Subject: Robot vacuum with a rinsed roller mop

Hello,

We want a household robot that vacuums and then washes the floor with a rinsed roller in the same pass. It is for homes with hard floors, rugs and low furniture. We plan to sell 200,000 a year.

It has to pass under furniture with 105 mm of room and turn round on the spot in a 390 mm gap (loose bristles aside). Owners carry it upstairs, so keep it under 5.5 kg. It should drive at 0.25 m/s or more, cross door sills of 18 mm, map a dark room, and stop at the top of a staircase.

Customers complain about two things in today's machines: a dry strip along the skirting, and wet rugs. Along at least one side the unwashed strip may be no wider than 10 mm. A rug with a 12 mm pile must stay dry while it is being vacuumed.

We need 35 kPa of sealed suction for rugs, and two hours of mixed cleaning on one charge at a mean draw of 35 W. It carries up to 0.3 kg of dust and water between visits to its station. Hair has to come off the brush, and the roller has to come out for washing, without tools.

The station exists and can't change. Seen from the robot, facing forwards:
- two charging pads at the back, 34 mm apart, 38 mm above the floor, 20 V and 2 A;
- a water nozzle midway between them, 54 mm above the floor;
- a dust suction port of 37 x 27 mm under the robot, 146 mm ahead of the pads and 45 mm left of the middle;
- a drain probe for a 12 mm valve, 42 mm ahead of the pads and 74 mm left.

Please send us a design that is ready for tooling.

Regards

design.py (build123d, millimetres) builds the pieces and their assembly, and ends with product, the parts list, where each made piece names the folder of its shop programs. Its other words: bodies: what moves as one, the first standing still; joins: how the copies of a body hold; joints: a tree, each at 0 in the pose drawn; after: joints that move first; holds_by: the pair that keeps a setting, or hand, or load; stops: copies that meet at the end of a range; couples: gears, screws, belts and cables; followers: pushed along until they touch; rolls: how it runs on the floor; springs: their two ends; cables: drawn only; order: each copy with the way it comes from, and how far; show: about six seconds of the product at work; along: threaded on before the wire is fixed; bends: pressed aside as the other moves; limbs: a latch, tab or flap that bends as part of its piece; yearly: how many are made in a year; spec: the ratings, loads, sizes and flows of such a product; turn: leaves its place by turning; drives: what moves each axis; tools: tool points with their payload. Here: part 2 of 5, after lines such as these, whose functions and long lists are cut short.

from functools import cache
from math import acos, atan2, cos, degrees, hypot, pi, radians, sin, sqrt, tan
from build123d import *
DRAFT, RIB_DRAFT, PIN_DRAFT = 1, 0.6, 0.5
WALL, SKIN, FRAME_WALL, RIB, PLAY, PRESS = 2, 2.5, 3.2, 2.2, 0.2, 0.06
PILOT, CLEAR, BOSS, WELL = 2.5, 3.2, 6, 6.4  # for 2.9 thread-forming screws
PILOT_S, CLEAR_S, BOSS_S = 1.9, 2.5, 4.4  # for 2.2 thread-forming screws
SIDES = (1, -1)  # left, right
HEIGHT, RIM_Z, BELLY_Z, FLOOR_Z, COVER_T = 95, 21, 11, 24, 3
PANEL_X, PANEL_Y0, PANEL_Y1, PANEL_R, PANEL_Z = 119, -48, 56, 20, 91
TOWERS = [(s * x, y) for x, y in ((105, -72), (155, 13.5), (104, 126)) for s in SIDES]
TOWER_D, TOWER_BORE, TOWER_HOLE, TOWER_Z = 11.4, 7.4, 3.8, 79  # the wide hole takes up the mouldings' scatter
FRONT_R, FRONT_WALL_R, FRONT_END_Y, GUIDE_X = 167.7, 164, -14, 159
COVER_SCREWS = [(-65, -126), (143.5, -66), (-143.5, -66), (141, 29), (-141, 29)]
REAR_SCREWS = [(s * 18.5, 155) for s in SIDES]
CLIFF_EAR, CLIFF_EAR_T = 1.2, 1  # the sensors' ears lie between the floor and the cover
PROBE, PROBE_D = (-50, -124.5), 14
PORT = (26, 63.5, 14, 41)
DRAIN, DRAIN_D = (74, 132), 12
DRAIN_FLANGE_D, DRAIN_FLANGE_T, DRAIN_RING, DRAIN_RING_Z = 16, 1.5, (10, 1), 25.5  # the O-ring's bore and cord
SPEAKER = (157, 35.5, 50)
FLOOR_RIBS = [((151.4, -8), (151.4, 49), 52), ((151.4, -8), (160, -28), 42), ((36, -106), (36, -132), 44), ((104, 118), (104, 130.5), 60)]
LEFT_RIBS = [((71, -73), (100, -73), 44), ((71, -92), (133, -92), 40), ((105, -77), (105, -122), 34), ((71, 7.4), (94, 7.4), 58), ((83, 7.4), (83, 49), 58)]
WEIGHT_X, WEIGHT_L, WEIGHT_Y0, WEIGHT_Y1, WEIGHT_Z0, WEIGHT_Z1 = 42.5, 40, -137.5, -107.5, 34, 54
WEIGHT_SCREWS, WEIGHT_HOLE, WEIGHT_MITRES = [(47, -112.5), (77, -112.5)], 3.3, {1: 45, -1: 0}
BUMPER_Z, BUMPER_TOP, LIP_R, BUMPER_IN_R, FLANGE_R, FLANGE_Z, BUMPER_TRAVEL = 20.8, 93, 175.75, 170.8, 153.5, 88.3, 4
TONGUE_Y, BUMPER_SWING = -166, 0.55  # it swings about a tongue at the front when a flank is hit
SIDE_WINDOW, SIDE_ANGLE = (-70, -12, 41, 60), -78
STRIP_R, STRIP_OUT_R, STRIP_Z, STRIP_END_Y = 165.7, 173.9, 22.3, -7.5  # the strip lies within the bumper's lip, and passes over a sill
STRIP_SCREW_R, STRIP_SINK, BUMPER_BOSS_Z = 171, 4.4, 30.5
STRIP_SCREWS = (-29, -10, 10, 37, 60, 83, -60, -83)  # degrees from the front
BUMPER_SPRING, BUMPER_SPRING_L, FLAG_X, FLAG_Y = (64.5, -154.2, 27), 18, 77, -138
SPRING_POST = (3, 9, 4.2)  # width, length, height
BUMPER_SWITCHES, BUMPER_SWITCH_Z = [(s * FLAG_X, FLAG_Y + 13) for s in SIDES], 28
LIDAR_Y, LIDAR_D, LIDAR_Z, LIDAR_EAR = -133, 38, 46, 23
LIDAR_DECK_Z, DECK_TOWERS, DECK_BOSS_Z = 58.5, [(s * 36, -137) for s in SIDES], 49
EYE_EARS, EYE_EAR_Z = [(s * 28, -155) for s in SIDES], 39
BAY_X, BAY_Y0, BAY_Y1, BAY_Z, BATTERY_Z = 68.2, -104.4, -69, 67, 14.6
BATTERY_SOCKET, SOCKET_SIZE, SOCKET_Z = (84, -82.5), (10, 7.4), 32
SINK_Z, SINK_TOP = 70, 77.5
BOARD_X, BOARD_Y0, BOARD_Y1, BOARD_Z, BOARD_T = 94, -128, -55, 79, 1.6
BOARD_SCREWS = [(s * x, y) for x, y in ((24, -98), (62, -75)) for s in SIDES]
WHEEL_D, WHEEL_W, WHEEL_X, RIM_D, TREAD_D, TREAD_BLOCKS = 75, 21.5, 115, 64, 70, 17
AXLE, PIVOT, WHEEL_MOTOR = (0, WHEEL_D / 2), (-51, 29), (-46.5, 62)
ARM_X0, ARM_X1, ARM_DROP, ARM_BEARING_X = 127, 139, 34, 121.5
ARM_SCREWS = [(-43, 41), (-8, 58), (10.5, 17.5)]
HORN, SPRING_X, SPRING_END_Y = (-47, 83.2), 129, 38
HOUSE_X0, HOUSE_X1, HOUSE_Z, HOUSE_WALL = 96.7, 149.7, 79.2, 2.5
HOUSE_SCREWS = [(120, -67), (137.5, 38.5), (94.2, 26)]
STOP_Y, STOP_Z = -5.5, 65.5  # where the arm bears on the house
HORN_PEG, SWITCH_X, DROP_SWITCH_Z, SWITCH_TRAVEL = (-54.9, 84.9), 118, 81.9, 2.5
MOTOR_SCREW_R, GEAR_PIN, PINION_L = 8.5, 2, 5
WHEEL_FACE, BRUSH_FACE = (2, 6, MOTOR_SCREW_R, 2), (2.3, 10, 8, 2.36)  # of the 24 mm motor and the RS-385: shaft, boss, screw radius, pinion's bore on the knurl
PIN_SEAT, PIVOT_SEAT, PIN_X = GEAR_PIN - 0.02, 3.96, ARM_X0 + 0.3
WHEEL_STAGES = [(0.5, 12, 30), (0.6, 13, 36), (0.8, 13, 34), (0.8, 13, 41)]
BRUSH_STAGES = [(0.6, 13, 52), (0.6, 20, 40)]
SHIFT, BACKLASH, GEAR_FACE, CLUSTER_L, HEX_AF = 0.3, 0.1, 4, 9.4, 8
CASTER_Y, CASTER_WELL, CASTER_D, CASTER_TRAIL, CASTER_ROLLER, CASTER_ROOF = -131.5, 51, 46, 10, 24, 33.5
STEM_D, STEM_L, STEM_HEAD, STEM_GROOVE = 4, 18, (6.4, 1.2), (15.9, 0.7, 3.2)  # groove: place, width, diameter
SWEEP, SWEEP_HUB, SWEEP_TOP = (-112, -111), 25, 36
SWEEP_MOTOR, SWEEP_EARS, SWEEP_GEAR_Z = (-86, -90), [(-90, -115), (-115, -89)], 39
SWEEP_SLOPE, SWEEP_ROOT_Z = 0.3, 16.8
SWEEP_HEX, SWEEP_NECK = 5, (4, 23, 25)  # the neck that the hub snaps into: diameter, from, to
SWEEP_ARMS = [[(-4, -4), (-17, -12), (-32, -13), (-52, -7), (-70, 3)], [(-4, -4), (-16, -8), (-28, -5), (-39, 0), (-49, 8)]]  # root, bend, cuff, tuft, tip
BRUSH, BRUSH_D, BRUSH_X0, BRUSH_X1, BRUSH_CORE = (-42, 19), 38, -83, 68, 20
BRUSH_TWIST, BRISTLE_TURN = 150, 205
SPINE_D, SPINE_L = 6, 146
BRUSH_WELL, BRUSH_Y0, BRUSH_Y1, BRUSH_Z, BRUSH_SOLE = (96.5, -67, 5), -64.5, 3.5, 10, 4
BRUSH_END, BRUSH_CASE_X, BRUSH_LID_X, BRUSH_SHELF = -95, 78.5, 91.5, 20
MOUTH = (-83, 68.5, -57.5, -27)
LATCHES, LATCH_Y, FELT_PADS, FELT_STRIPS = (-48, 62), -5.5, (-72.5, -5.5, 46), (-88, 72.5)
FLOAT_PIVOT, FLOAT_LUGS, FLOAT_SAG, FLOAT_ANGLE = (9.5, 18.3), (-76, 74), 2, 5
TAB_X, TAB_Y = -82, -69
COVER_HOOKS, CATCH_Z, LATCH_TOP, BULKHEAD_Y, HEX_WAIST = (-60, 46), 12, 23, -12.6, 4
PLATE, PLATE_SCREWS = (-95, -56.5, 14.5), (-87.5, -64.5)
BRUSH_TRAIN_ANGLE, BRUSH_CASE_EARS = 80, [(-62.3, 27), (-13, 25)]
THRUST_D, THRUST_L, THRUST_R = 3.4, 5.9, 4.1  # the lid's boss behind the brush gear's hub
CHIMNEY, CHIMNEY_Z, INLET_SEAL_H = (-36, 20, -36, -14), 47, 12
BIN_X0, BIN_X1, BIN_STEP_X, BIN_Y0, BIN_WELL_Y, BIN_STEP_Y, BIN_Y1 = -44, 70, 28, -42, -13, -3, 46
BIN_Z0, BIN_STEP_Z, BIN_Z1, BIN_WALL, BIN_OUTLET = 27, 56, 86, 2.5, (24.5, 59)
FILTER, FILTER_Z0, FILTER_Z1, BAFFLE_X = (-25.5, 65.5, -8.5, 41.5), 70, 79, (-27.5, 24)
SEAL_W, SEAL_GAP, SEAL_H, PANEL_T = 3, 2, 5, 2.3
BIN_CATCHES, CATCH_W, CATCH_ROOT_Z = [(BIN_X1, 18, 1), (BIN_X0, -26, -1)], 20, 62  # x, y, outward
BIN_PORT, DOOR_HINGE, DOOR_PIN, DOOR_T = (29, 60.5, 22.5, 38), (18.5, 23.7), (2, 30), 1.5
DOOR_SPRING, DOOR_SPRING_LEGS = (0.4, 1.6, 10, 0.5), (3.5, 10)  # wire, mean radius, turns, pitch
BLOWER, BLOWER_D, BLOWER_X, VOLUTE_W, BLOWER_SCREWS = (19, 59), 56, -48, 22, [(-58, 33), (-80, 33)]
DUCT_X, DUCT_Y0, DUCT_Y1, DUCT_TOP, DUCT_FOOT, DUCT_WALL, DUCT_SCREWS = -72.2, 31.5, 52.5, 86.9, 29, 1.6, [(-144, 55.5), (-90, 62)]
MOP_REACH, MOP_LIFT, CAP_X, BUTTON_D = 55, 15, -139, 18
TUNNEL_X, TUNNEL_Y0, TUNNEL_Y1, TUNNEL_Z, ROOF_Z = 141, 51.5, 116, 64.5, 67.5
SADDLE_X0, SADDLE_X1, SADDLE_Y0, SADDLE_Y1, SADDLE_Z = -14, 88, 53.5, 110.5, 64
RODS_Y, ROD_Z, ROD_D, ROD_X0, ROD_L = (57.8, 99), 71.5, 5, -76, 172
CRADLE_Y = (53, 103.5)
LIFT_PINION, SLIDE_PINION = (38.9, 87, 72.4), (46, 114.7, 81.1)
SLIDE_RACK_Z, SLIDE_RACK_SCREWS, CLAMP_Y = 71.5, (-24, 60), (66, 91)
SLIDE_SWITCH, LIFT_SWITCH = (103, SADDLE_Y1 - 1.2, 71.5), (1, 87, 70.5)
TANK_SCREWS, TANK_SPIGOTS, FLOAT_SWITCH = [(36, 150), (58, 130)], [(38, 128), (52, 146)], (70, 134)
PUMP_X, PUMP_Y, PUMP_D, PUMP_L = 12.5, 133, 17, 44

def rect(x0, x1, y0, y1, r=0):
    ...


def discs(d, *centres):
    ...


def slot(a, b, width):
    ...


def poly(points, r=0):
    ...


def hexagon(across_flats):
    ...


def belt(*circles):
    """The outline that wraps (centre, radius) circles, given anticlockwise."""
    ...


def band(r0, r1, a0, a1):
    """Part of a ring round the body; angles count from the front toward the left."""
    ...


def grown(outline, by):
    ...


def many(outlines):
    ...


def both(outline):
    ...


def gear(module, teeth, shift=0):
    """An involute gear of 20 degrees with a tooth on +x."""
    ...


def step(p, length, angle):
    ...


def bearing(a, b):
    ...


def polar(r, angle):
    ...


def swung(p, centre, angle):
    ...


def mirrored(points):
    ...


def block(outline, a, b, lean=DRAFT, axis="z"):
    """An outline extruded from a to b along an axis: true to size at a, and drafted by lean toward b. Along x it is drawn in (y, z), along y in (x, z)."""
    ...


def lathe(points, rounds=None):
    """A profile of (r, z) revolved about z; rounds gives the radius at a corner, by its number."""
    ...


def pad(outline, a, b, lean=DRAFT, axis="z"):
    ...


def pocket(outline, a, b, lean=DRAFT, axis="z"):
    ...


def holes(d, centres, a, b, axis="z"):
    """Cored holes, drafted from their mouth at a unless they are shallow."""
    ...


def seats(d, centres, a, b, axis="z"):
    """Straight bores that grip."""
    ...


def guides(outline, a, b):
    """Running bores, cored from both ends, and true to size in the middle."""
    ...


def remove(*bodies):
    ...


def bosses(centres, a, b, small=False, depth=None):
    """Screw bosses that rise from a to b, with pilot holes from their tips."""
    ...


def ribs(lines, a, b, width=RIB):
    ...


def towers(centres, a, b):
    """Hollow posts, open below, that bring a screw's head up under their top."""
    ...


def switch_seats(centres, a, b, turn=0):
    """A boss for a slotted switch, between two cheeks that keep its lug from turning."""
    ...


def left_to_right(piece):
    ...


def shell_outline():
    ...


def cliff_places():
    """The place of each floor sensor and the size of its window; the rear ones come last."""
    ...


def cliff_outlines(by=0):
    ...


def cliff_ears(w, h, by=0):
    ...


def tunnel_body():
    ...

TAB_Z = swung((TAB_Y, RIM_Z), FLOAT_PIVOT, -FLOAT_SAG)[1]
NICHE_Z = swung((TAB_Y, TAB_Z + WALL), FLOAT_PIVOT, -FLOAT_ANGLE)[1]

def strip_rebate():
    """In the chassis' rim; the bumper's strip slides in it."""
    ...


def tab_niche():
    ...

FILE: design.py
@cache
def make_chassis():
    """Carries every module."""
    sx, sy, sz = BUMPER_SPRING
    x, y0, y1 = BRUSH_WELL
    rod_x1 = ROD_X0 + ROD_L
    wheel = poly([(101, -45), (122, -45), (122, -58), (143.2, -58), (143.2, -12), (143.6, -12), (143.6, 21.5), (129, 21.5), (129, 40), (101, 40)])
    with BuildSketch() as floor:
        add(discs(2 * FRONT_R) & rect(-180, 180, -180, FRONT_END_Y))
        add(rect(-GUIDE_X, GUIDE_X, -20, 20))
        add(grown(shell_outline(), -SKIN - 0.3) & rect(-180, 180, 0, 180))
        for a in STRIP_SCREWS:
            add(slot(polar(STRIP_SCREW_R, a), step(polar(STRIP_SCREW_R, a), BUMPER_TRAVEL, 90), 6 + abs(a) / 30), mode=Mode.SUBTRACT)
        add(rect(-1.7, 1.7, -170, TONGUE_Y + BUMPER_TRAVEL + 2.5), mode=Mode.SUBTRACT)
        add(both(rect(sx - 4, sx + 4, -170, sy + BUMPER_TRAVEL + 0.3) + rect(FLAG_X - 1.4, FLAG_X + 1.4, -170, FLAG_Y + BUMPER_TRAVEL + 0.3)), mode=Mode.SUBTRACT)
        add(both(wheel) + rect(-x, x, y0, y1, 1) + rect(TAB_X - 4, TAB_X + 4, TAB_Y - 1, y0 + 1) + rect(*PORT, 2.5) + discs(DRAIN_D + 1, DRAIN) + discs(26, SWEEP_MOTOR), mode=Mode.SUBTRACT)
    with BuildPart() as p:
        pad(floor.sketch, RIM_Z, FLOOR_Z, 0)
        remove(strip_rebate())
        pocket(many(band(162.2, 165, s * 12, s * 20) for s in SIDES), RIM_Z, STRIP_Z + 0.5, 0)  # grooves behind the bumper's strip
        holes(DRAIN_FLANGE_D + 2 * PLAY, [DRAIN], FLOOR_Z, FLOOR_Z - DRAIN_FLANGE_T - 0.1)  # shuts the drain valve's flange in under the dirty box
        # Front wall, with the wall sensor's notch, and the collar round the side brush
        pad(many(band(FRONT_WALL_R - FRAME_WALL, FRONT_WALL_R, *span) for span in ((-85, -52), (-39, -30), (-20, -12), (12, 20), (30, 85))), FLOOR_Z, LIDAR_DECK_Z, RIB_DRAFT)
        pad(band(FRONT_WALL_R - SKIN + 0.2, FRONT_WALL_R - 0.2, -12.5, 12.5), FLOOR_Z, EYE_EAR_Z - 1, RIB_DRAFT)
        remove(Rot(0, 0, SIDE_ANGLE) * block(rect(-10.2, 10.2, -170, -155), LIDAR_DECK_Z, 44, 0.5))
        pad(discs(SWEEP_HUB + 10, SWEEP) & discs(2 * FRONT_WALL_R - 1), FLOOR_Z, SWEEP_GEAR_Z - 0.5, RIB_DRAFT)
        pocket(discs(SWEEP_HUB + 4, SWEEP), RIM_Z, LIDAR_DECK_Z, -RIB_DRAFT)
        bosses(SWEEP_EARS, FLOOR_Z, SWEEP_GEAR_Z, depth=15)
        # Caster well, which carries the lidar
        pad(discs(CASTER_WELL + 2 * WALL, (0, CASTER_Y)), FLOOR_Z, CASTER_ROOF + SKIN)
        pad(rect(-BAY_X - FRAME_WALL, BAY_X + FRAME_WALL, BAY_Y0 - 2.4, BAY_Y1 + WALL, 3), FLOOR_Z, SINK_Z, RIB_DRAFT)
        pocket(discs(CASTER_WELL - 0.4, (0, CASTER_Y)), RIM_Z, CASTER_ROOF)
        pad(discs(9, (0, CASTER_Y)), CASTER_ROOF + SKIN, 41)
        guides(discs(STEM_D + PLAY, (0, CASTER_Y)), CASTER_ROOF, 41)
        bosses([(s * LIDAR_EAR, LIDAR_Y) for s in SIDES], CASTER_ROOF + SKIN, LIDAR_Z, small=True, depth=8)
        bosses(EYE_EARS, FLOOR_Z, EYE_EAR_Z, small=True, depth=12)
        # Battery bay, which carries the main board
        pocket(rect(-BAY_X, BAY_X, BAY_Y0, BAY_Y1, 1.2), RIM_Z, BAY_Z, RIB_DRAFT)
        bosses(BOARD_SCREWS, SINK_Z, BOARD_Z, depth=10)
        # The battery's socket, in a hood that is open below; the seats of the counterweights
        (bx, by), (w, h) = BATTERY_SOCKET, SOCKET_SIZE
        pad(rect(bx - 11.5, bx + 11.5, by - 9.8, by + 9.8, 2.5), FLOOR_Z, SOCKET_Z + WALL, RIB_DRAFT)
        pocket(rect(bx - 9.3, bx + 9.3, by - 7.8, by + 7.8, 1), RIM_Z, SOCKET_Z, RIB_DRAFT)
        pocket(Pos(bx, by) * grown(rect(-w / 2, w / 2, -h / 2, h / 2), -PRESS / 2), SOCKET_Z, SOCKET_Z + WALL, 0)
        bosses(mirrored(WEIGHT_SCREWS), FLOOR_Z, WEIGHT_Z0, depth=WEIGHT_Z0 - RIM_Z)
        pad(both(slot((60.5, -131), (69.5, -131), RIB)), FLOOR_Z, WEIGHT_Z0, RIB_DRAFT)
        # The niche whose roof stops the brush's float
        pad(rect(TAB_X - 4 - RIB, TAB_X + 4 + RIB, TAB_Y - 1 - RIB, y0), FLOOR_Z, NICHE_Z + RIB, RIB_DRAFT)
        remove(tab_niche())
        # Sockets of the floor sensors and the pumps
        pad(cliff_outlines(1.6) + discs(PROBE_D + 4.4, PROBE), FLOOR_Z, 29, RIB_DRAFT)
        pocket(cliff_outlines(0.15) + discs(PROBE_D + 1.3, PROBE), 29, FLOOR_Z, RIB_DRAFT)
        pocket(cliff_outlines(-PRESS / 2) + discs(PROBE_D + 1 - PRESS, PROBE), RIM_Z, FLOOR_Z, 0)
        pocket(many(at * cliff_ears(*size, PLAY) for at, size in cliff_places()), RIM_Z, RIM_Z + CLIFF_EAR_T, 0)
        pad(discs(PUMP_D + 6.6, (PUMP_X, PUMP_Y), (-PUMP_X, PUMP_Y)), FLOOR_Z, 40, RIB_DRAFT)
        pocket(discs(PUMP_D + 2.8, (PUMP_X, PUMP_Y), (-PUMP_X, PUMP_Y)), 40, FLOOR_Z, 0.5)
        # Troughs and posts of the bumper springs, each post cored through the floor, and seats of the bumper's beam switches
        pad(both(rect(sx - 5, sx + 5, sy + 7, sy + BUMPER_SPRING_L + 1.8)), FLOOR_Z, sz + 4, RIB_DRAFT)
        pocket(both(rect(sx - 3.3, sx + 3.3, sy, sy + BUMPER_SPRING_L + 0.06)), sz + 4, FLOOR_Z, RIB_DRAFT)
        (w, length, h), root = SPRING_POST, sy + BUMPER_SPRING_L
        pad(both(rect(sx - w / 2, sx + w / 2, root - length, root + 1.2, 1)), sz - h / 2, sz + h / 2, RIB_DRAFT)
        pocket(both(rect(sx - w / 2 - PLAY, sx + w / 2 + PLAY, root - length - PLAY, root + 0.3)), RIM_Z, sz - h / 2, RIB_DRAFT)
        switch_seats(BUMPER_SWITCHES, FLOOR_Z, BUMPER_SWITCH_Z)
        # Mop tunnel, with the cradles of the slide rods and the seat of the rack on its roof
        add(tunnel_body())
        pocket(rect(-190, TUNNEL_X, TUNNEL_Y0, TUNNEL_Y1), RIM_Z, TUNNEL_Z, RIB_DRAFT)
        pocket(rect(SADDLE_X0 - MOP_REACH, SADDLE_X1, SADDLE_Y0 - 0.5, SADDLE_Y1 + 0.5, 0.5), TUNNEL_Z, ROOF_Z, 0)
        for end, way in ((ROD_X0, 1), (rod_x1, -1)):
            pad(rect(end - way * 0.3, end - way * 2.3, *CRADLE_Y) + rect(end + way * 3, end + way * 5.3, *CRADLE_Y), ROOF_Z, ROD_Z + ROD_D / 2, RIB_DRAFT)
            bosses([(end + way * 1.35, y) for y in CLAMP_Y], ROOF_Z, ROD_Z + ROD_D / 2, small=True, depth=7)
            pocket(many(discs(ROD_D, (y, ROD_Z)) + rect(y - ROD_D / 2, y + ROD_D / 2, ROD_Z, ROD_Z + 4) for y in RODS_Y), end, end + way * 6, 0, "x")
        pad(rect(*SLIDE_RACK_SCREWS, SLIDE_PINION[1] - 1, SLIDE_PINION[1] + 1), ROOF_Z, SLIDE_RACK_Z, RIB_DRAFT)
        bosses([(x, SLIDE_PINION[1]) for x in SLIDE_RACK_SCREWS], ROOF_Z, SLIDE_RACK_Z, small=True, depth=5)
        # Bin well, speaker slot, and the two ribs behind the rear panel
        pad(rect(BIN_X0 - 1.7, BIN_X1 + 1.7, y1 + 1.3, TUNNEL_Y0 - 1, 3), FLOOR_Z, 30, RIB_DRAFT)
        pocket(rect(BIN_X0 + 0.2, BIN_X1 - 0.2, y1 + 3.2, BIN_Y1 - 0.2, 0.3), 30, FLOOR_Z, RIB_DRAFT)
        pocket(rect(BIN_X0 + 0.2, BIN_X1 - 0.2, y1, BIN_Y1 - 1), 30, BIN_Z0, RIB_DRAFT)
        pad(many(rect(x - 1, x + 1, y1 + 2, BIN_Y1 + 1) for x in (-34, 14)), FLOOR_Z, BIN_Z0, RIB_DRAFT)
        pad(Pos(*SPEAKER[:2]) * rect(-5, 5, -10, 10, 1.5), FLOOR_Z, 40, RIB_DRAFT)
        pocket(Pos(*SPEAKER[:2]) * rect(-3.1, 3.1, -8.1, 8.1), 40, FLOOR_Z, 0.5)
        pad(many(band(167.6, 169.9, a - 4, a + 4) for a in (160, 200)), FLOOR_Z, 32)
        # Rear wall, and the ribs that stiffen the floor and the tunnel's roof
        pad(many(band(166.6, 169.4, *span) for span in ((134, 168), (192, 226))), FLOOR_Z, 66, RIB_DRAFT)
        for start, end, top in [((s * a[0], a[1]), (s * b[0], b[1]), top) for s in SIDES for a, b, top in FLOOR_RIBS] + LEFT_RIBS:
            ribs([(start, end)], FLOOR_Z, top)
        front, back = TUNNEL_Y0 - 1.5, TUNNEL_Y1 + 1.5
        ribs([((BIN_X0, front), (140, front)), ((68, back), (118, back)), ((-118, back), (-34, back)), ((118, front), (118, back)), ((-118, 73), (-118, back))], ROOF_Z, ROOF_Z + 8)
        switch_seats([SLIDE_SWITCH[:2]], ROOF_Z, SLIDE_SWITCH[2], 90)
        # Screws of the shell, the lidar deck, the covers and the modules
        towers(TOWERS, FLOOR_Z, TOWER_Z)
        towers(DECK_TOWERS, FLOOR_Z, DECK_BOSS_Z)
        bosses(COVER_SCREWS + REAR_SCREWS, FLOOR_Z, 30, depth=9)
        bosses([(x, 10) for x in PLATE_SCREWS], FLOOR_Z, 28, small=True, depth=7)
        holes(CLEAR, mirrored(HOUSE_SCREWS) + mirrored(TANK_SCREWS) + BLOWER_SCREWS, RIM_Z, FLOOR_Z)
        holes(4.6, DUCT_SCREWS, TUNNEL_Z, ROOF_Z - 1.4)
        holes(CLEAR_S, DUCT_SCREWS, ROOF_Z - 1.4, ROOF_Z)
    return p.part


def counterweight(s):
    """Sawn from flat bar; the mitre follows the round front wall."""
    x0, x1 = s * WEIGHT_X, s * (WEIGHT_X + WEIGHT_L)
    with BuildPart() as p:
        pad(poly([(x0, WEIGHT_Y0), (x1, WEIGHT_Y0), (x1 + s * (WEIGHT_Y1 - WEIGHT_Y0) * tan(radians(WEIGHT_MITRES[s])), WEIGHT_Y1), (x0, WEIGHT_Y1)]), WEIGHT_Z0, WEIGHT_Z1, 0)
        seats(WEIGHT_HOLE, [(s * x, y) for x, y in WEIGHT_SCREWS], WEIGHT_Z0, WEIGHT_Z1)
    return p.part


@cache
def make_left_counterweight():
    return counterweight(1)


@cache
def make_right_counterweight():
    return counterweight(-1)


# ---------------------------------------------------------------- wheel modules
def centre_distance(stage):
    return stage[0] * (stage[1] + stage[2]) / 2


def wheel_train():
    """The axes from the motor to the wheel."""
    a, b, c, d = map(centre_distance, WHEEL_STAGES)
    third = step(AXLE, d, 180)
    second = step(third, c, 98)
    span = hypot(second[0] - WHEEL_MOTOR[0], second[1] - WHEEL_MOTOR[1])
    first = step(WHEEL_MOTOR, a, bearing(WHEEL_MOTOR, second) + degrees(acos((a * a + span * span - b * b) / (2 * a * span))))
    return [WHEEL_MOTOR, first, second, third, AXLE]


def meshed(axes, stages):
    """The angle of each gear of a train, so that its teeth stand in the gaps of the next."""
    angles = [0]
    for k in reversed(range(len(stages))):
        line, (_, small, large) = bearing(axes[k + 1], axes[k]), stages[k]
        angles.insert(0, line + 180 + 180 / small + (line - angles[0]) * large / small)
    return angles


WHEEL_TRAIN = wheel_train()
WHEEL_MOTOR_TURN = bearing(*WHEEL_TRAIN[:2]) + 90
STOP_PEG_D, STOP_PEG_BORE = 8, 4
STOP_PEG = swung((-26, FLOOR_Z + STOP_PEG_D / 2), PIVOT, ARM_DROP)  # holds the hanging arm
PEG_DOWN = swung(HORN_PEG, PIVOT, -ARM_DROP)  # the horn's peg presses the drop switch in the last 2 mm
DROP_SWITCH = (SWITCH_X, PEG_DOWN[0] + 2.5, PEG_DOWN[1])  # where its plunger leaves the case
DROP_SWITCH_EAR = (SWITCH_X, DROP_SWITCH[1] + 9.5)


def arm_outline(by=0):
    return belt((PIVOT, 6.6 + by), (AXLE, 19.6 + by), (ARM_SCREWS[1], 5.6 + by), (WHEEL_TRAIN[2], 13.8 + by), (WHEEL_TRAIN[1], 10.8 + by), (WHEEL_MOTOR, 14 + by))


def stop_pad():
    """Carries the robot's weight from the house into the arm and its lid."""
    return rect(STOP_Y - 2, STOP_Y + 2, STOP_Z - 5, STOP_Z)


def bearing_seat(centre, mouth, floor, land):
    """For a 6800 bearing, with a lead-in and a shoulder under its outer ring."""
    seats(19 - PRESS, [centre], mouth, floor, "x")
    pocket(discs(19 - PRESS, centre), floor + land, mouth, -2, "x")
    pocket(discs(16.5, centre), floor, floor - 1.5, 6, "x")


def motor_seat(centre, face, turn, a, b):
    _, boss, screw_r, _ = face
    holes(boss + 0.1, [centre], a, b, "x")
    holes(2.7, [step(centre, s * screw_r, turn) for s in SIDES], a, b, "x")


@cache
def make_left_arm():
    """The gear case, which is also the swinging arm."""
    inside, y, z = ARM_X0 + WALL, *HORN
    with BuildPart() as p:
        pad(arm_outline(), ARM_X1, ARM_X0, RIB_DRAFT, "x")
        pad(stop_pad(), ARM_X1, ARM_X0 + 3, PIN_DRAFT, "x")
        pocket(arm_outline(-1.8), ARM_X1, inside, RIB_DRAFT, "x")
        pad(discs(BOSS_S, *ARM_SCREWS[:2]) + discs(10.4, PIVOT), inside, ARM_X1, 0.5, "x")
        pad(slot(ARM_SCREWS[2], step(AXLE, 21.3, bearing(AXLE, ARM_SCREWS[2])), 5), ARM_X1, ARM_X0, RIB_DRAFT, "x")
        holes(PILOT_S, ARM_SCREWS, ARM_X1, inside, "x")
        pad(discs(9, PIVOT), ARM_X0, HOUSE_X0 + HOUSE_WALL + 0.4, 0.5, "x")
        seats(4 + PLAY, [PIVOT], HOUSE_X0, ARM_X1, "x")
        holes(5.4, [PIVOT], ARM_X1, HOUSE_X0 + HOUSE_WALL + 3.4, "x")  # the pin bears at this end and in the lid
        pad(discs(23.4, AXLE), ARM_X0, ARM_BEARING_X - 1.5, DRAFT, "x")
        bearing_seat(AXLE, inside, ARM_BEARING_X, 5)
        pad(discs(5, *WHEEL_TRAIN[2:4]), ARM_X0, ARM_X0 - 0.7, 0, "x")
        seats(PIN_SEAT, WHEEL_TRAIN[2:4], inside, PIN_X, "x")
        seats(PIN_SEAT, WHEEL_TRAIN[1:2], inside, ARM_X0, "x")  # the motor's face closes this one
        motor_seat(WHEEL_MOTOR, WHEEL_FACE, WHEEL_MOTOR_TURN, ARM_X0, inside)
        # Horn with the spring's eye and the drop switch's peg
        pad(poly([(y - 9.8, 70), (y + 6, 74), (y, z - 5), (y, z + 3.6), (y - 9.8, z + 3.6)]) - arm_outline(-1), ARM_X0 + 3, ARM_X0, 0, "x")
        pad(discs(3.1, HORN_PEG), ARM_X0, SWITCH_X - 1.5, PIN_DRAFT, "x")
        holes(2.4, [(y - 3.4, z - 0.6)], ARM_X0, ARM_X0 + 3, "x")
    return p.part


@cache
def make_left_arm_lid():
    top, tip = ARM_X1 + WALL, HOUSE_X1 - HOUSE_WALL - 1
    with BuildPart() as p:
        pad(arm_outline() + discs(6, ARM_SCREWS[2]) + stop_pad(), ARM_X1, top, 0, "x")
        pad(discs(5, *WHEEL_TRAIN[1:4]), top, top + 1.5, 0, "x")
        seats(GEAR_PIN + 0.1, WHEEL_TRAIN[1:4], ARM_X1, top + 0.5, "x")
        pad(discs(8.4, PIVOT), top, HOUSE_X1 - HOUSE_WALL - 0.4, DRAFT, "x")
        pocket(discs(4 + PLAY, PIVOT), ARM_X1, HOUSE_X1, 0, "x")
        pad(discs(STOP_PEG_D, STOP_PEG), top, top + 3, 0, "x")
        pad(discs(STOP_PEG_D, STOP_PEG), top + 3, tip, 0.5, "x")
        holes(STOP_PEG_BORE, [STOP_PEG], tip, top, "x")
        pad(discs(4, AXLE), ARM_X1, ARM_X1 - 3, 0, "x")  # second bearing of the wheel gear
        holes(CLEAR_S, ARM_SCREWS, ARM_X1, top, "x")
    return p.part


def house_outline():
    return poly([(HOUSE_X0, -64.3), (140.5, -64.3), (HOUSE_X1, -58.5), (HOUSE_X1, -16), (146.2, -12), (146.2, 24), (135, 24), (135, 43), (HOUSE_X0, 43)], 3.2)


def house_room():
    return block(grown(house_outline(), -HOUSE_WALL), FLOOR_Z, HOUSE_Z - HOUSE_WALL, RIB_DRAFT)


@cache
def make_left_wheel_house():
    """The dust cover that carries the arm's pivot, its spring, its upper stop and its switch."""
    roof, (x, y, _) = HOUSE_Z - HOUSE_WALL, DROP_SWITCH
    with BuildPart() as p:
        pad(house_outline(), FLOOR_Z, HOUSE_Z, RIB_DRAFT)
        pad(discs(BOSS + 0.4, *HOUSE_SCREWS), FLOOR_Z, 33, RIB_DRAFT)
        remove(house_room())
        holes(PILOT, HOUSE_SCREWS, FLOOR_Z, 31.5)
        pad(rect(SPRING_X + 5, 144.6, STOP_Y - 1.3, STOP_Y + 1.3), STOP_Z, roof, -RIB_DRAFT)
        window = rect(SPRING_X - 4.6, SPRING_X + 4.6, HORN[0] - 11, SPRING_END_Y - 6) + rect(x - 2.5, SPRING_X, HORN[0] - 11, y) + rect(x - 5.1, SPRING_X, y - 0.1, y + 6.4)
        pocket(window, roof, HOUSE_Z, 0)
        pad(rect(SPRING_X - 1.5, SPRING_X + 1.5, SPRING_END_Y, SPRING_END_Y + 4, 1), HOUSE_Z, HORN[1] + 4, 0.5)
        bosses([DROP_SWITCH_EAR], HOUSE_Z, DROP_SWITCH_Z, small=True)
        holes(PILOT_S, [DROP_SWITCH_EAR], roof, HOUSE_Z)
        # The pivot pin slips through the outer wall, and is pressed flush into the inner one
        seats(PIVOT_SEAT, [PIVOT], HOUSE_X0 - 1, HOUSE_X0 + 3, "x")
        seats(4.05, [PIVOT], HOUSE_X1 - 3, HOUSE_X1 + 1, "x")
        pocket(discs(4.05, PIVOT), HOUSE_X1 - 0.6, HOUSE_X1, -30, "x")
        pocket(slot((103.5, -22), (103.5, -34), 6.4), roof, HOUSE_Z, 0)  # motor lead
    return p.part


@cache
def make_right_arm():
    return left_to_right(make_left_arm())


@cache
def make_right_arm_lid():
    return left_to_right(make_left_arm_lid())


@cache
def make_right_wheel_house():
    return left_to_right(make_left_wheel_house())


def pinion(stage, face):
    with BuildPart() as p:
        pad(gear(stage[0], stage[1], SHIFT), 0, PINION_L, 0)
        pocket(discs(face[3]), 0, PINION_L, 0)
    return p.part


def cluster(driven, driving, length=CLUSTER_L):
    """The wheel of one stage with the pinion of the next."""
    with BuildPart() as p:
        pad(gear(driven[0], driven[2], -SHIFT), 0, GEAR_FACE, 0)
        pad(gear(driving[0], driving[1], SHIFT), GEAR_FACE, length, 0)
        hub, rim = driving[0] * (driving[1] + 3), driven[0] * (driven[2] - 7.5)
        if rim - hub > 3:
            pocket(discs(rim) - discs(hub), 0, GEAR_FACE - WALL, 3)
        pocket(discs(GEAR_PIN + 0.1), 0, length, 0)
    return p.part


@cache
def make_wheel_pinion():
    return pinion(WHEEL_STAGES[0], WHEEL_FACE)


@cache
def make_first_cluster_gear():
    return cluster(*WHEEL_STAGES[0:2])


@cache
def make_second_cluster_gear():
    return cluster(*WHEEL_STAGES[1:3])


@cache
def make_third_cluster_gear():
    return cluster(*WHEEL_STAGES[2:4])


def output_gear(stage, shoulder, hex_length):
    """A gear on z = 0 whose shaft runs down through a 6800 bearing and ends in a hexagon."""
    with BuildPart() as p:
        pad(gear(stage[0], stage[2], -SHIFT), 0, GEAR_FACE + 0.5, 0)
        pocket(discs(stage[0] * (stage[2] - 7.5)) - discs(12), GEAR_FACE + 0.5, 2.4, 3)
        pad(discs(12.4), 0, -shoulder, 0)
        pad(discs(10 + PRESS), -shoulder, -shoulder - 4.9, 0)
        pad(hexagon(HEX_AF), -shoulder - 4.9, -shoulder - 4.9 - hex_length, 0.5)
    return p.part


@cache
def make_wheel_gear():
    shoulder, top = ARM_X0 + WALL + 0.3 - ARM_BEARING_X - 5, CLUSTER_L
    with BuildPart() as p:
        add(output_gear(WHEEL_STAGES[3], shoulder, 9))
        pad(discs(9), GEAR_FACE + 0.5, top)
        holes(4 + PLAY, [(0, 0)], top, -shoulder - 1)
        holes(PILOT, [(0, 0)], -shoulder - 14, -shoulder - 1)
    return p.part


@cache
def make_wheel_hub():
    """About z, with the side that faces the arm up."""
    half, rim, tip = WHEEL_W / 2, RIM_D / 2, ARM_BEARING_X - WHEEL_X
    with BuildPart() as p:
        add(lathe([(CLEAR / 2, -5), (3.6, -5), (3.7, -half), (rim - 0.2, -half), (rim, 0), (rim - 0.2, half), (rim - 3, half), (rim - 3.4, -half + 3.4), (7, -half + 3.4), (6.6, tip), (CLEAR / 2, tip)]))
        with PolarLocations(0, 6):
            pad(rect(6, rim - 1.5, -RIB / 2, RIB / 2), -half + 3.4, 4, RIB_DRAFT)
        pocket(hexagon(HEX_AF + 0.1), tip, -2.6, 0.5)
    return p.part


@cache
def make_tyre():
    half, pitch = WHEEL_W / 2, 360 / TREAD_BLOCKS
    with BuildPart() as p:
        add(lathe([(RIM_D / 2 - 0.2, -half), (TREAD_D / 2, -half), (TREAD_D / 2, half), (RIM_D / 2 - 0.2, half), (RIM_D / 2, 0)]))
        for s in SIDES:
            starts = [90 + pitch * (k - 0.32 + (s < 0) * 0.3) for k in range(TREAD_BLOCKS)]
            pad(many(band(TREAD_D / 2 - 1, WHEEL_D / 2, a, a + 0.64 * pitch) for a in starts), 0, s * half, 0)
            holes(2.2, [polar(TREAD_D / 2 - 0.2, a + 0.32 * pitch) for a in starts], s * half, s * (half - 4))
    return p.part


def coil(outer, wire, length):
    with BuildPart() as p:
        pad(discs(outer) - discs(outer - 2 * wire), 0, length, 0)
    return p.part


WHEEL_SPRING, BUMPER_COIL = (7.5, 0.7, SPRING_END_Y - HORN[0]), (6, 0.4, BUMPER_SPRING_L)  # outside, wire, fitted length


@cache
def make_wheel_spring():
    return coil(*WHEEL_SPRING)


@cache
def make_bumper_spring():
    return coil(*BUMPER_COIL)


# ---------------------------------------------------------------- caster and side brush
@cache
def make_caster_fork():
    r, roof = CASTER_D / 2, CASTER_ROLLER + 1.2
    bay = rect(-10.4, 10.4, CASTER_TRAIL - 13.8, 30, 2)
    with BuildPart() as p:
        add(lathe([(0, 7), (r - 0.4, 7), (r, 30), (0, 30)], {1: 14}))
        remove(lathe([(0, 9), (r - 2.4, 9), (r - 2, 30), (0, 30)], {1: 12}) - block(grown(bay, 2.6), 0, roof + WALL))
        pocket(bay, 6, roof, RIB_DRAFT)
        pocket(rect(-15.5, 15.5, CASTER_TRAIL - 2.7, CASTER_TRAIL + 2.7), 6, 9.5)  # notches under the axle's ends
        pad(discs(8.6), roof + WALL, CASTER_ROOF - 0.05)
        seats(STEM_D - PRESS, [(0, 0)], roof, CASTER_ROOF)
        seats(3 - PRESS, [(CASTER_TRAIL, CASTER_ROLLER / 2)], -r, r, "x")
    return p.part


@cache
def make_caster_roller():
    r = CASTER_ROLLER / 2
    with BuildPart() as p:
        with BuildSketch(Plane.XZ):
            with BuildLine():
                ThreePointArc((r - 2, -9.8), (r, 0), (r - 2, 9.8))
                Polyline((r - 2, 9.8), (r - 4, 9.8), (r - 4.2, 1.2), (3.9, 1.2), (3.7, 9.8), (1.67, 9.8), (1.57, 0), (1.67, -9.8), (3.7, -9.8), (3.9, -1.2), (r - 4.2, -1.2), (r - 4, -9.8), (r - 2, -9.8))
            make_face()
        revolve(axis=Axis.Z)
    return p.part

@cache
def make_caster_stem():
    (head, high), (at, width, d), r = STEM_HEAD, STEM_GROOVE, STEM_D / 2
    with BuildPart() as p:
        add(lathe([(0, -high), (head / 2, -high), (head / 2, 0), (r, 0), (r, at), (d / 2, at), (d / 2, at + width), (r, at + width), (r, STEM_L - 0.3), (r - 0.3, STEM_L), (0, STEM_L)]))
    return p.part


def strand(points, d):
    """A round strand on the arc through three points."""
    with BuildPart() as p:
        with BuildLine() as path:
            ThreePointArc(*points)
        with BuildSketch(Plane(path.line @ 0, z_dir=path.line % 0)):
            Circle(d / 2)
        sweep()
    return p.part


def on_slope(point):
    return Vector(*point, SWEEP_ROOT_Z + SWEEP_SLOPE * point[0])


@cache
def tuft(arm):
    root, bend, cuff, middle, tip = SWEEP_ARMS[arm]
    start = on_slope(cuff) + (on_slope(bend) - on_slope(cuff)).normalized() * 3
    return strand([start, (*middle, 3.6), (*tip, 1.7)], 3.2)


@cache
def side_brush_form():
    r = SWEEP_HUB / 2
    with BuildPart() as p:
        add(lathe([(0, 12.2), (9.6, 12.2), (9.8, 23), (r - 0.2, 23), (r, SWEEP_TOP), (0, SWEEP_TOP)], {1: 5, 3: 1}))
        for arm in SWEEP_ARMS:
            add(strand([on_slope(q) for q in arm[:3]], 5.6 if arm is SWEEP_ARMS[0] else 5.2))
        remove(lathe([(5, 19), (7, 19), (7.2, 25.5), (r - 2.4, 25.5), (r - 2.2, SWEEP_TOP), (4.7, SWEEP_TOP)]))
        neck, z0, z1 = SWEEP_NECK
        pocket(hexagon(SWEEP_HEX - PLAY), SWEEP_TOP, z1, 0)
        pocket(discs(neck), z1, z0, 0)
        pocket(discs(SWEEP_HEX), z0, 19.5, 0)
    return p.part


@cache
def make_side_brush():
    with BuildPart() as p:
        add(side_brush_form())
        remove(tuft(0), tuft(1))
    return p.part


# ---------------------------------------------------------------- main brush
BRUSH_CLUSTER = step(BRUSH, centre_distance(BRUSH_STAGES[1]), BRUSH_TRAIN_ANGLE)
BRUSH_MOTOR = step(BRUSH_CLUSTER, centre_distance(BRUSH_STAGES[0]), BRUSH_TRAIN_ANGLE)
BRUSH_TRAIN = [BRUSH_MOTOR, BRUSH_CLUSTER, BRUSH]
BRUSH_LID_SCREWS = [step(BRUSH_CLUSTER, 20.5, BRUSH_TRAIN_ANGLE + s * 70) for s in SIDES] + [step(BRUSH, 17.5, -10)]
BRUSH_BEARINGS = (BRUSH_X0 - 8.5, BRUSH_CASE_X - 6)
BEARING_PLACES = [(s * ARM_BEARING_X, AXLE, s) for s in SIDES] + [(x, BRUSH, 1) for x in BRUSH_BEARINGS]


def arch(centre, r, foot):
    """A slot with a round top, open downward, with draft on its sides."""
    y, z = centre
    return discs(2 * r, centre) + poly([(y - r, z), (y - r - 0.02 * (z - foot), foot), (y + r + 0.02 * (z - foot), foot), (y + r, z)])


@cache
def brush_housing_form(by=0):
    """The housing's outside, or with by the room in it."""
    r = BRUSH_D / 2 + 3.2 - by
    with BuildPart() as p:
        pad(arch(BRUSH, r, BRUSH_Z) & rect(-80, 10, BRUSH_Z, 60), BRUSH_END - 1, BRUSH_CASE_X + 1, 0, "x")
        add(block(rect(BRUSH_END + by, BRUSH_CASE_X - by, -80, 10), BRUSH_Z, 60, RIB_DRAFT), mode=Mode.INTERSECT)
        pad(rect(BRUSH_END + by, BRUSH_CASE_X - by, BRUSH[0], BRUSH_Y1 - by), BRUSH_Z, BRUSH_SHELF - by, RIB_DRAFT)
        pad(grown(rect(*CHIMNEY, 3), WALL - by + 0.001), BRUSH_Z, CHIMNEY_Z + by)
    return p.part


def hook_windows():
    return many(rect(x - 4.3, x + 4.3, CATCH_Z - 0.15, CATCH_Z + 1.8) for x in COVER_HOOKS)


def latch_room(x, s):
    return block(rect(x - s * 4, x + s * 7, LATCH_Y - 5, LATCH_Y + 6), BRUSH_SHELF, CATCH_Z, RIB_DRAFT)


def latch_plan(x):
    return block(rect(x - 9, x + 9, LATCH_Y - 3.8, LATCH_Y + 3.8), BRUSH_SOLE, LATCH_TOP, RIB_DRAFT)


@cache
def make_brush_housing():
    """Floats on two trunnions behind the brush; the chimney leads the air up to the bin."""
    (y, z), (py, pz) = BRUSH, FLOAT_PIVOT
    with BuildPart() as p:
        add(brush_housing_form())
        remove(brush_housing_form(WALL))
        for x in (BRUSH_X0 - 2.4, BRUSH_X1 + 0.6):
            add(block(rect(x, x + 1.8, -70, 10), z + 21, BRUSH_Z, 0.5) & brush_housing_form(0.5))
        add(block(rect(BRUSH_BEARINGS[0] + 1.5, BRUSH_BEARINGS[0] + 3.5, -70, 10), z + 21, BRUSH_Z, 0.5) & brush_housing_form(0.5))
        # Slots for the end block, the brush's spigot, its driven end and the gear case
        pocket(arch(BRUSH, 11.9, BRUSH_Z), BRUSH_BEARINGS[0], BRUSH_BEARINGS[0] + 5, 0, "x")
        pocket(arch(BRUSH, 7, BRUSH_Z), BRUSH_X0 - 3, BRUSH_X0, 0, "x")
        pocket(arch(BRUSH, 13.9, BRUSH_Z), BRUSH_X1, BRUSH_X1 + 3, 0, "x")
        pocket(arch(BRUSH, 12, BRUSH_Z), BRUSH_X1, BRUSH_CASE_X, 0, "x")
        for ear in BRUSH_CASE_EARS:
            pad(rect(BRUSH_CASE_X - 9, BRUSH_CASE_X, ear[0] - 2.1, ear[0] + 2.1), BRUSH_SHELF - 1, ear[1] + 2.4, 0.5)
        seats(PILOT_S, BRUSH_CASE_EARS, BRUSH_CASE_X, BRUSH_CASE_X - 7.5, "x")
        # A bulkhead shuts the latches off from the suction; each latch catches on a sill, and the cover's hooks in two windows
        add(block(rect(BRUSH_X0 - 1.5, BRUSH_X1 + 1.5, BULKHEAD_Y - 0.8, BULKHEAD_Y + 0.8), BRUSH_Z, BRUSH_SHELF - 1, -RIB_DRAFT))
        for x, s in zip(LATCHES, SIDES):
            pad(rect(x - s * 3.3, x - s * 1.15, BULKHEAD_Y, BRUSH_Y1 - 1), BRUSH_Z, BRUSH_SHELF - 1, -PIN_DRAFT)
            remove(latch_room(x, s))
        pocket(hook_windows(), BRUSH_Y0 - 1, BRUSH_Y0 + 3, 0, "y")
        # Trunnions, and the front tab that stops the float both ways
        for x in FLOAT_LUGS:
            pad(rect(x - 2, x + 2, BRUSH_Y1 - 1, py + 2.6), pz, BRUSH_SHELF, 0)
            pad(rect(x - 2, x + 2, BRUSH_Y1 - 1, py + 2.6), pz, pz - 2.8, RIB_DRAFT)
            pad(discs(5, FLOAT_PIVOT), x - 4.6, x + 4.6, 0, "x")
        pad(rect(TAB_X - 3, TAB_X + 3, TAB_Y, BRUSH_Y0 + 2.2), TAB_Z, TAB_Z + WALL, 0)
    return p.part


def brush_case_outline(by=0):
    return belt((BRUSH, 14.8 + by), (BRUSH_CLUSTER, 18.6 + by), (BRUSH_MOTOR, 14 + by), (BRUSH_CLUSTER, 18.6 + by))


@cache
def make_brush_gear_case():
    inside, seat = BRUSH_CASE_X + WALL, BRUSH_BEARINGS[1]
    with BuildPart() as p:
        pad(brush_case_outline(), BRUSH_LID_X, BRUSH_CASE_X, RIB_DRAFT, "x")
        pad(discs(5, *BRUSH_LID_SCREWS), BRUSH_LID_X, BRUSH_CASE_X, RIB_DRAFT, "x")
        pad(many(slot(ear, BRUSH, 6) for ear in BRUSH_CASE_EARS), BRUSH_CASE_X, inside, 0, "x")
        # A skid carries the cover's sole on to the well's end
        pad(sole_profile() - sole_profile(WALL) + rect(BRUSH[0] - 10, BRUSH[0] + 10, BRUSH_SOLE + 1, BRUSH_Z), BRUSH_LID_X, BRUSH_CASE_X, RIB_DRAFT, "x")
        pad(sole_profile(), BRUSH_LID_X, BRUSH_LID_X - WALL, RIB_DRAFT, "x")
        pocket(brush_case_outline(-1.8), BRUSH_LID_X, inside, RIB_DRAFT, "x")
        pad(discs(23.6, BRUSH), BRUSH_CASE_X, seat - 1.5, DRAFT, "x")
        bearing_seat(BRUSH, inside, seat, 2.8)
        holes(PILOT_S, BRUSH_LID_SCREWS, BRUSH_LID_X, inside, "x")
        holes(CLEAR_S, BRUSH_CASE_EARS, BRUSH_CASE_X, inside, "x")
        seats(PIN_SEAT, [BRUSH_CLUSTER], BRUSH_CASE_X, inside, "x")
        motor_seat(BRUSH_MOTOR, BRUSH_FACE, BRUSH_TRAIN_ANGLE + 90, BRUSH_CASE_X, inside)
    return p.part


@cache
def make_brush_gear_lid():
    with BuildPart() as p:
        pad(brush_case_outline() + discs(5.6, *BRUSH_LID_SCREWS), BRUSH_LID_X, BRUSH_LID_X + 2.4, 0, "x")
        pad(discs(THRUST_D, step(BRUSH, -THRUST_R, BRUSH_TRAIN_ANGLE)), BRUSH_LID_X, BRUSH_LID_X - THRUST_L, DRAFT, "x")  # takes the push when the brush is put in
        holes(GEAR_PIN + 0.05, [BRUSH_CLUSTER], BRUSH_LID_X, BRUSH_LID_X + 1.2, "x")
        holes(CLEAR_S, BRUSH_LID_SCREWS, BRUSH_LID_X, BRUSH_LID_X + 2.4, "x")
    return p.part


@cache
def make_brush_pinion():
    return pinion(BRUSH_STAGES[0], BRUSH_FACE)


@cache
def make_brush_cluster_gear():
    return cluster(*BRUSH_STAGES, length=BRUSH_LID_X - BRUSH_CASE_X - WALL - 0.6)


@cache
def make_brush_gear():
    """The hexagon's tip tapers, so that the brush can be tilted out."""
    shoulder, straight = BRUSH_CASE_X + WALL + 0.3 - BRUSH_BEARINGS[1] - 5, BRUSH_BEARINGS[1] + 0.1 - BRUSH_X1 + HEX_WAIST + 1
    waist = -shoulder - 4.9 - straight
    with BuildPart() as p:
        add(output_gear(BRUSH_STAGES[1], shoulder, straight))
        pad(hexagon(HEX_AF - 2 * straight * tan(radians(PIN_DRAFT))), waist, waist - 3.4, 10)
        holes(4.4, [(0, 0)], GEAR_FACE + 0.5, -18)
    return p.part


BRUSH_L = BRUSH_X1 - BRUSH_X0


@cache
def make_brush_core():
    """Along z from the idle end; the gear's hexagon drives the other."""
    r = BRUSH_CORE / 2
    with BuildPart() as p:
        add(lathe([(0, -8.5), (5 + PRESS / 2, -8.5), (5 + PRESS / 2, -3.5), (6.2, -3.5), (6.2, 0), (r, 0.2), (r, BRUSH_L), (0, BRUSH_L)]))
        pocket(discs(SPINE_D - PRESS), -8.5, 2.4, 0)
        pocket(discs(2 * r - 4.6), BRUSH_L, 2.4, 0.5)
    return p.part


@cache
def make_brush_coupler():
    """Closes the core's open end, carries the spine, and takes the gear's hexagon."""
    r = BRUSH_CORE / 2 - 2.3
    with BuildPart() as p:
        pad(discs(2 * r), 0, -11, 0.5)
        pad(discs(SPINE_D + 4), -11, -18)
        pocket(hexagon(HEX_AF + 0.4), 1 - HEX_WAIST, -9.4, 0.5)
        pocket(hexagon(HEX_AF + 0.4), 1 - HEX_WAIST, 0, -10)
        holes(SPINE_D + PLAY, [(0, 0)], -18, -9.4)
    return p.part


@cache
def make_brush_spine():
    """Stiffens the core."""
    return sheet_piece(discs(SPINE_D), SPINE_L)


@cache
def make_comb():
    """Strips hair off the blades at the mouth's rear edge."""
    y, z = MOUTH[3], BRUSH_SOLE + 1.8
    with BuildPart() as p:
        pad(rect(-76, 62, y + 5, y + 13, 1) + many(rect(x - 0.8, x + 0.8, y + 1, y + 6) for x in range(-73, 60, 6)), z, z + WALL, 0)
    return p.part


def spiral(section, start):
    """A section that winds along the brush."""
    face = (Pos(0, 0, 2.5) * Rot(0, 0, start) * section).face()
    return Solid.extrude_linear_with_rotation(face, (0, 0, 2.5), (0, 0, BRUSH_L - 5), BRUSH_TWIST)


@cache
def make_brush_blades():
    """Three spiral blades and the rings that join them, moulded onto the core."""
    r, ring = BRUSH_CORE / 2, BRUSH_D / 2 - 5.5
    with BuildPart() as p:
        for k in range(3):
            add(spiral(poly([(r - 1, -1.1), (BRUSH_D / 2, -0.6), (BRUSH_D / 2, 0.6), (r - 1, 1.1)]), BRISTLE_TURN + 90 * (k + 1)))
        for z in (0.2, BRUSH_L - 2.9):
            pad(discs(2 * ring), z, z + 2.7, 0)
        pocket(Rot(0, 0, BRISTLE_TURN) * band(r - 1, ring + 1, 76, 100), 0, 3, 0)  # the bristle strip slides in here
        pocket(discs(2 * r), -1, BRUSH_L + 1, 0)
    return p.part


@cache
def make_end_block():
    x = BRUSH_BEARINGS[0]
    with BuildPart() as p:
        pad(discs(23.6, BRUSH) + rect(BRUSH[0] - 11.8, BRUSH[0] + 11.8, 8, BRUSH[1]) & rect(-90, 0, 6.2, 60), x + 5.8, x - 0.8, RIB_DRAFT, "x")
        pocket(discs(19 - PRESS, BRUSH), x + 5.8, x, 0, "x")
        holes(16.5, [BRUSH], x, x - 0.8, "x")
    return p.part


def sole_profile(by=0):
    """In (y, z)."""
    return poly([(BRUSH_Y0 + by, BRUSH_Z + by), (BRUSH_Y0 + by, 8 + by * 0.8), (-59 + by / 4, BRUSH_SOLE + by), (-8, BRUSH_SOLE + by), (BRUSH_Y1 - 0.1 - by, 6 + by), (BRUSH_Y1 - by, BRUSH_Z + by)])


def brush_sole(by):
    return block(sole_profile(by), BRUSH_END - 1, BRUSH_CASE_X + 1, 0, "x") & block(rect(BRUSH_END + by, BRUSH_CASE_X - 0.3 - by, -80, 20), BRUSH_Z + by, 0)


def latch_window(x, s):
    return rect(x - s * 7, x + s * 4.8, LATCH_Y - 4.8, LATCH_Y + 4.8)


def cover_latch(x, s):
    """A spring bent over like a hairpin; a finger pinches its free leg inward, off the housing's sill. Drawn in (x, z)."""
    top, barb = LATCH_TOP, CATCH_Z + 0.05
    leg = [(4.8, 5.3), (6.2, 5.3), (6, top - 1), (5, top), (0.2, top), (-0.8, top - 1), (-0.9, barb + 3), (-1.9, barb + 0.6), (-1.9, barb), (-0.95, barb), (-0.85, 4.6), (0.4, 4.6), (0.6, top - 2), (1.2, top - 1.3), (4, top - 1.3), (4.6, top - 2)]
    return block(poly([(x + s * u, z) for u, z in leg]), LATCH_Y - 5, LATCH_Y + 5, 0, "y") & latch_plan(x)


@cache
def make_brush_cover():
    """Hooks into the housing at the front, and latches at the rear."""
    inside = BRUSH_SOLE + 1.8
    with BuildPart() as p:
        add(brush_sole(0))
        remove(brush_sole(1.8))
        pocket(rect(*MOUTH, 5), BRUSH_SOLE, BRUSH_Z)
        # Ribs that fit inside the housing's walls and meet its bulkhead, and the pad under the end block
        pad(many(rect(x0, x1, y, y + 1.6) for x0, x1 in ((-78, -58), (-28, 12), (30, 52)) for y in [BRUSH_Y1 - 3.8]), 7, BRUSH_Z + 2.5, RIB_DRAFT)
        pad(rect(-78, 64, BRUSH_Y0 + 2.4, BRUSH_Y0 + 3.6), 7.5, CATCH_Z, RIB_DRAFT)
        pad(rect(BRUSH_X0 - 1.5, BRUSH_X1 + 1.5, BULKHEAD_Y - 0.7, BULKHEAD_Y + 0.7), inside, BRUSH_Z - 0.1, RIB_DRAFT)
        pad(rect(BRUSH_X0 - 8, BRUSH_X0 - 5, BRUSH[0] - 10, BRUSH[0] + 10), BRUSH_SOLE + 1, 7.1, 0)
        for x in COVER_HOOKS:
            pad(rect(x - 4, x + 4, BRUSH_Y0 + 1, BRUSH_Y0 + 3), 8.2, BRUSH_Z, 0)
            pad(rect(x - 4, x + 4, BRUSH_Y0 + 1.2, BRUSH_Y0 + 3.5), CATCH_Z, CATCH_Z + 1.4, 0)
        for x, s in zip(LATCHES, SIDES):
            pocket(latch_window(x, s), BRUSH_SOLE, BRUSH_Z, 0)
            add(cover_latch(x, s))
            remove(block(poly([(x + s * 9, LATCH_Y - 1.5), (x + s * 11.5, LATCH_Y), (x + s * 9, LATCH_Y + 1.5)]), BRUSH_SOLE, BRUSH_SOLE + 1.1, 0))  # the way to pinch it
        seam = [rect(x - 0.3, x + 0.3, BRUSH_Y0 + 5.6, MOUTH[3] + 6.6) for x in (MOUTH[0] - 1.6, MOUTH[1] + 1.2)]
        pocket(many(seam), BRUSH_SOLE, BRUSH_SOLE + 0.3, 0)
        pocket(discs(24.2, BRUSH), BRUSH_CASE_X, BRUSH_CASE_X - 3, 0, "x")
    return p.part


@cache
def make_mouth_lip():
    """Wipes the floor behind the mouth."""
    return sheet_piece(rect(MOUTH[0], MOUTH[1], MOUTH[3] + 0.5, MOUTH[3] + 5.5, 1), WALL)


def felt(length, width):
    with BuildPart() as p:
        pad(rect(-length / 2, length / 2, -width / 2, width / 2, 0.8), 0, 1, 0)
    return p.part


@cache
def make_felt_pad():
    return felt(10, 5)


@cache
def make_felt_strip():
    return felt(3.5, 33)


# ---------------------------------------------------------------- air path
def bin_outline(by=0):
    x0, x1, x2, y0, y1, y2 = BIN_X0 - by, BIN_STEP_X + by, BIN_X1 + by, BIN_Y0 - by, BIN_WELL_Y - by, BIN_Y1 + by
    return poly([(x0, y0), (x1, y0), (x1, y1), (x2, y1), (x2, y2), (x0, y2)], 5 + by)


def well_outline(by=0, r=0):
    """The bin's rear part, which holds the filter and is shut by the lid."""
    return rect(BIN_X0 - by, BIN_X1 + by, BIN_WELL_Y - by, BIN_Y1 + by, r)


def bin_form(by):
    with BuildPart() as p:
        pad(bin_outline(-by), BIN_Z1, BIN_Z0 + by, 0.5)
        pocket(rect(-60, 80, -60, BIN_STEP_Y + by + 0.6), BIN_Z0, BIN_STEP_Z + by, RIB_DRAFT)
    return p.part


DOOR_X, FLAP_Z = (PORT[0] + PORT[1]) / 2, BIN_STEP_Z + BIN_WALL
BARB_Z, GRIP_Z = PANEL_Z - PANEL_T - 0.1, PANEL_Z + 0.8


def door_lugs(x0, x1):
    """Two places along the door's hinge, from x0 to x1 either side of its middle."""
    return [(DOOR_X + s * x0, DOOR_X + s * x1) for s in SIDES]


def catch_part(profile, x, y, s):
    """A profile of (outward, z), as wide as a catch."""
    plan = rect(x - 9, x + 9, y - CATCH_W / 2, y + CATCH_W / 2)
    return block(poly([(x + s * u, z) for u, z in profile]), y - CATCH_W, y + CATCH_W, 0, "y") & (block(plan, BARB_Z, CATCH_ROOT_Z - 3, RIB_DRAFT) + block(plan, BARB_Z, GRIP_Z, RIB_DRAFT))


def bin_catch(x, y, s):
    """A spring arm with a barb under the hatch's rim; the two are pinched to lift the bin out."""
    rim, root, top = BARB_Z, CATCH_ROOT_Z, GRIP_Z
    arm = [(-1, root - 2), (3.5, root - 2), (3.8, rim - 3), (4.8, rim - 0.6), (4.8, rim), (3.8, rim), (3.75, top), (2.25, top), (1.9, root), (0.25, root), (0.02, BIN_Z1), (-1, BIN_Z1)]
    return catch_part(arm, x, y, s)


@cache
def make_dust_bin():
    """The air comes up through the inlet, passes under the baffle, rises through the filter, and goes down the shaft behind the partition to the blower."""
    (x0, x1, y0, y1), (left, right), (hy, hz) = FILTER, BAFFLE_X, DOOR_HINGE
    ledges = [rect(x - 0.7, x + 0.7, y1 - 1.5, BIN_Y1) for x in (5, 55)] + [rect(44.3, 45.7, BIN_WELL_Y, y0 + 1.5)] + [rect(left - 1, x0 + 1.5, y - 0.7, y + 0.7) for y in (-6, 30)]
    walls = [(rect(BIN_X0, left, BIN_WELL_Y, BIN_WELL_Y + BIN_WALL) + rect(right, right + 9, BIN_WELL_Y, BIN_WELL_Y + BIN_WALL), BIN_Z1), (rect(left - 1.6, left, BIN_WELL_Y + 1, BIN_Y1), FILTER_Z1), (many(ledges), FILTER_Z0)]
    with BuildPart() as p:
        add(bin_form(0))
        remove(bin_form(BIN_WALL))
        for outline, top in walls:
            add(block(outline, top, BIN_Z0, -PIN_DRAFT) & bin_form(1))
        pocket(grown(rect(*CHIMNEY, 3), -1), BIN_STEP_Z, BIN_STEP_Z + BIN_WALL, 0)
        pocket(rect(*BIN_PORT, 3), BIN_Z0, BIN_Z0 + BIN_WALL, 0)
        pocket(discs(20, BIN_OUTLET), BIN_X0 - 1, BIN_X0 + 4, 0, "x")
        for catch in BIN_CATCHES:
            add(bin_catch(*catch))
        # Hinge lugs of the door, and the pad for its spring
        for a, b in door_lugs(DOOR_PIN[1] / 2 - 2.5, DOOR_PIN[1] / 2):
            pad(discs(4.4, DOOR_HINGE) + poly([(hy - 2.2, hz), (hy + 2.2, hz), (hy + 2.25, BIN_Z0), (hy - 2.25, BIN_Z0)]), a, b, 0, "x")
            seats(DOOR_PIN[0] - PRESS, [DOOR_HINGE], a, b, "x")
        pad(rect(DOOR_X - 4.5, DOOR_X - 0.5, hy - 4, hy - 2.2), BIN_Z0, BIN_Z0 - DOOR_T, 0)
    return p.part


@cache
def make_bin_roof():
    """Welded over the inlet; its baffle is the front wall of the filter's well."""
    left, right = BAFFLE_X[0] + 0.05, BAFFLE_X[1] - 0.05
    with BuildPart() as p:
        pad(bin_outline() & rect(BIN_X0, BIN_STEP_X, BIN_Y0, BIN_WELL_Y - 0.3), BIN_Z1, BIN_Z1 + WALL, 0)
        pad(rect(left, right, BIN_WELL_Y - 2, BIN_WELL_Y + 1), BIN_Z1, BIN_Z1 - WALL, 0)
        pad(rect(left, right, BIN_WELL_Y, BIN_WELL_Y + BIN_WALL), BIN_Z1, FILTER_Z0, PIN_DRAFT)
        pad(rect(BIN_X0 + 6, BIN_STEP_X - 6, BIN_Y0 + BIN_WALL + 0.1, BIN_Y0 + BIN_WALL + 1.5), BIN_Z1, BIN_Z1 - WALL, 0)
    return p.part


@cache
def make_bin_lid():
    """Plugs the filter's well, and holds the filter down on its ledges."""
    (x0, x1, y0, y1), plug = FILTER, -BIN_WALL - SEAL_GAP
    with BuildPart() as p:
        pad(well_outline(0, 5), BIN_Z1, BIN_Z1 + WALL, 0)
        pad(well_outline(plug), BIN_Z1, BIN_Z1 - SEAL_H, PIN_DRAFT)
        pocket(well_outline(plug - 1.6), BIN_Z1 - SEAL_H, BIN_Z1, PIN_DRAFT)
        pad(rect(x0 + 2, x1 - 2, y0 + 0.2, y0 + 1.4) + rect(x0 + 2, x1 - 2, y1 - 1.4, y1 - 0.2), BIN_Z1 - SEAL_H, FILTER_Z1, 0)
        pad(rect(-12, 38, 15.5, 17.5), BIN_Z1 + WALL, GRIP_Z)  # grip
    return p.part


@cache
def make_port_door():
    """The station's suction pulls it open against its spring."""
    (x0, x1, y0, y1), (hy, hz) = BIN_PORT, DOOR_HINGE
    with BuildPart() as p:
        pad(rect(x0 - 1.5, x1 + 1.5, y0 - 1.5, y1 + 1.5, 2), BIN_Z0, BIN_Z0 - DOOR_T, 0)
        for a, b in door_lugs(DOOR_PIN[1] / 2 - 5.8, DOOR_PIN[1] / 2 - 2.8):
            pad(discs(4.4, DOOR_HINGE) + rect(hy, y0, hz, hz + 2.2), a, b, 0, "x")
            seats(DOOR_PIN[0] + PLAY, [DOOR_HINGE], a, b, "x")
    return p.part


@cache
def make_door_spring():
    """A torsion spring about z, with both legs along x."""
    (wire, r, turns, pitch), (short, long) = DOOR_SPRING, DOOR_SPRING_LEGS
    length = turns * pitch
    with BuildPart() as p:
        pad(discs(2 * r + wire) - discs(2 * r - wire), -wire / 2, length + wire / 2, 0)
        pad(discs(wire - 0.01, (r, 0)), 0, -short, 0, "x")
        pad(discs(wire - 0.01, (r, length)), 0, long, 0, "x")
    return p.part


def sheet_piece(outline, thickness, z=0):
    with BuildPart() as p:
        pad(outline, z, z + thickness, 0)
    return p.part


@cache
def make_inlet_flap():
    """Glued along its front edge; the air lifts it, and it keeps the dust in when the bin is carried."""
    x0, x1, y0, y1 = CHIMNEY
    return sheet_piece(rect(x0 - 1, x1 + 1, y0 - 3, y1 + 0.3, 1), 1, FLAP_Z)


@cache
def make_port_seal():
    return sheet_piece(grown(rect(*PORT, 2.5), 4) - rect(*PORT, 2.5), 4)
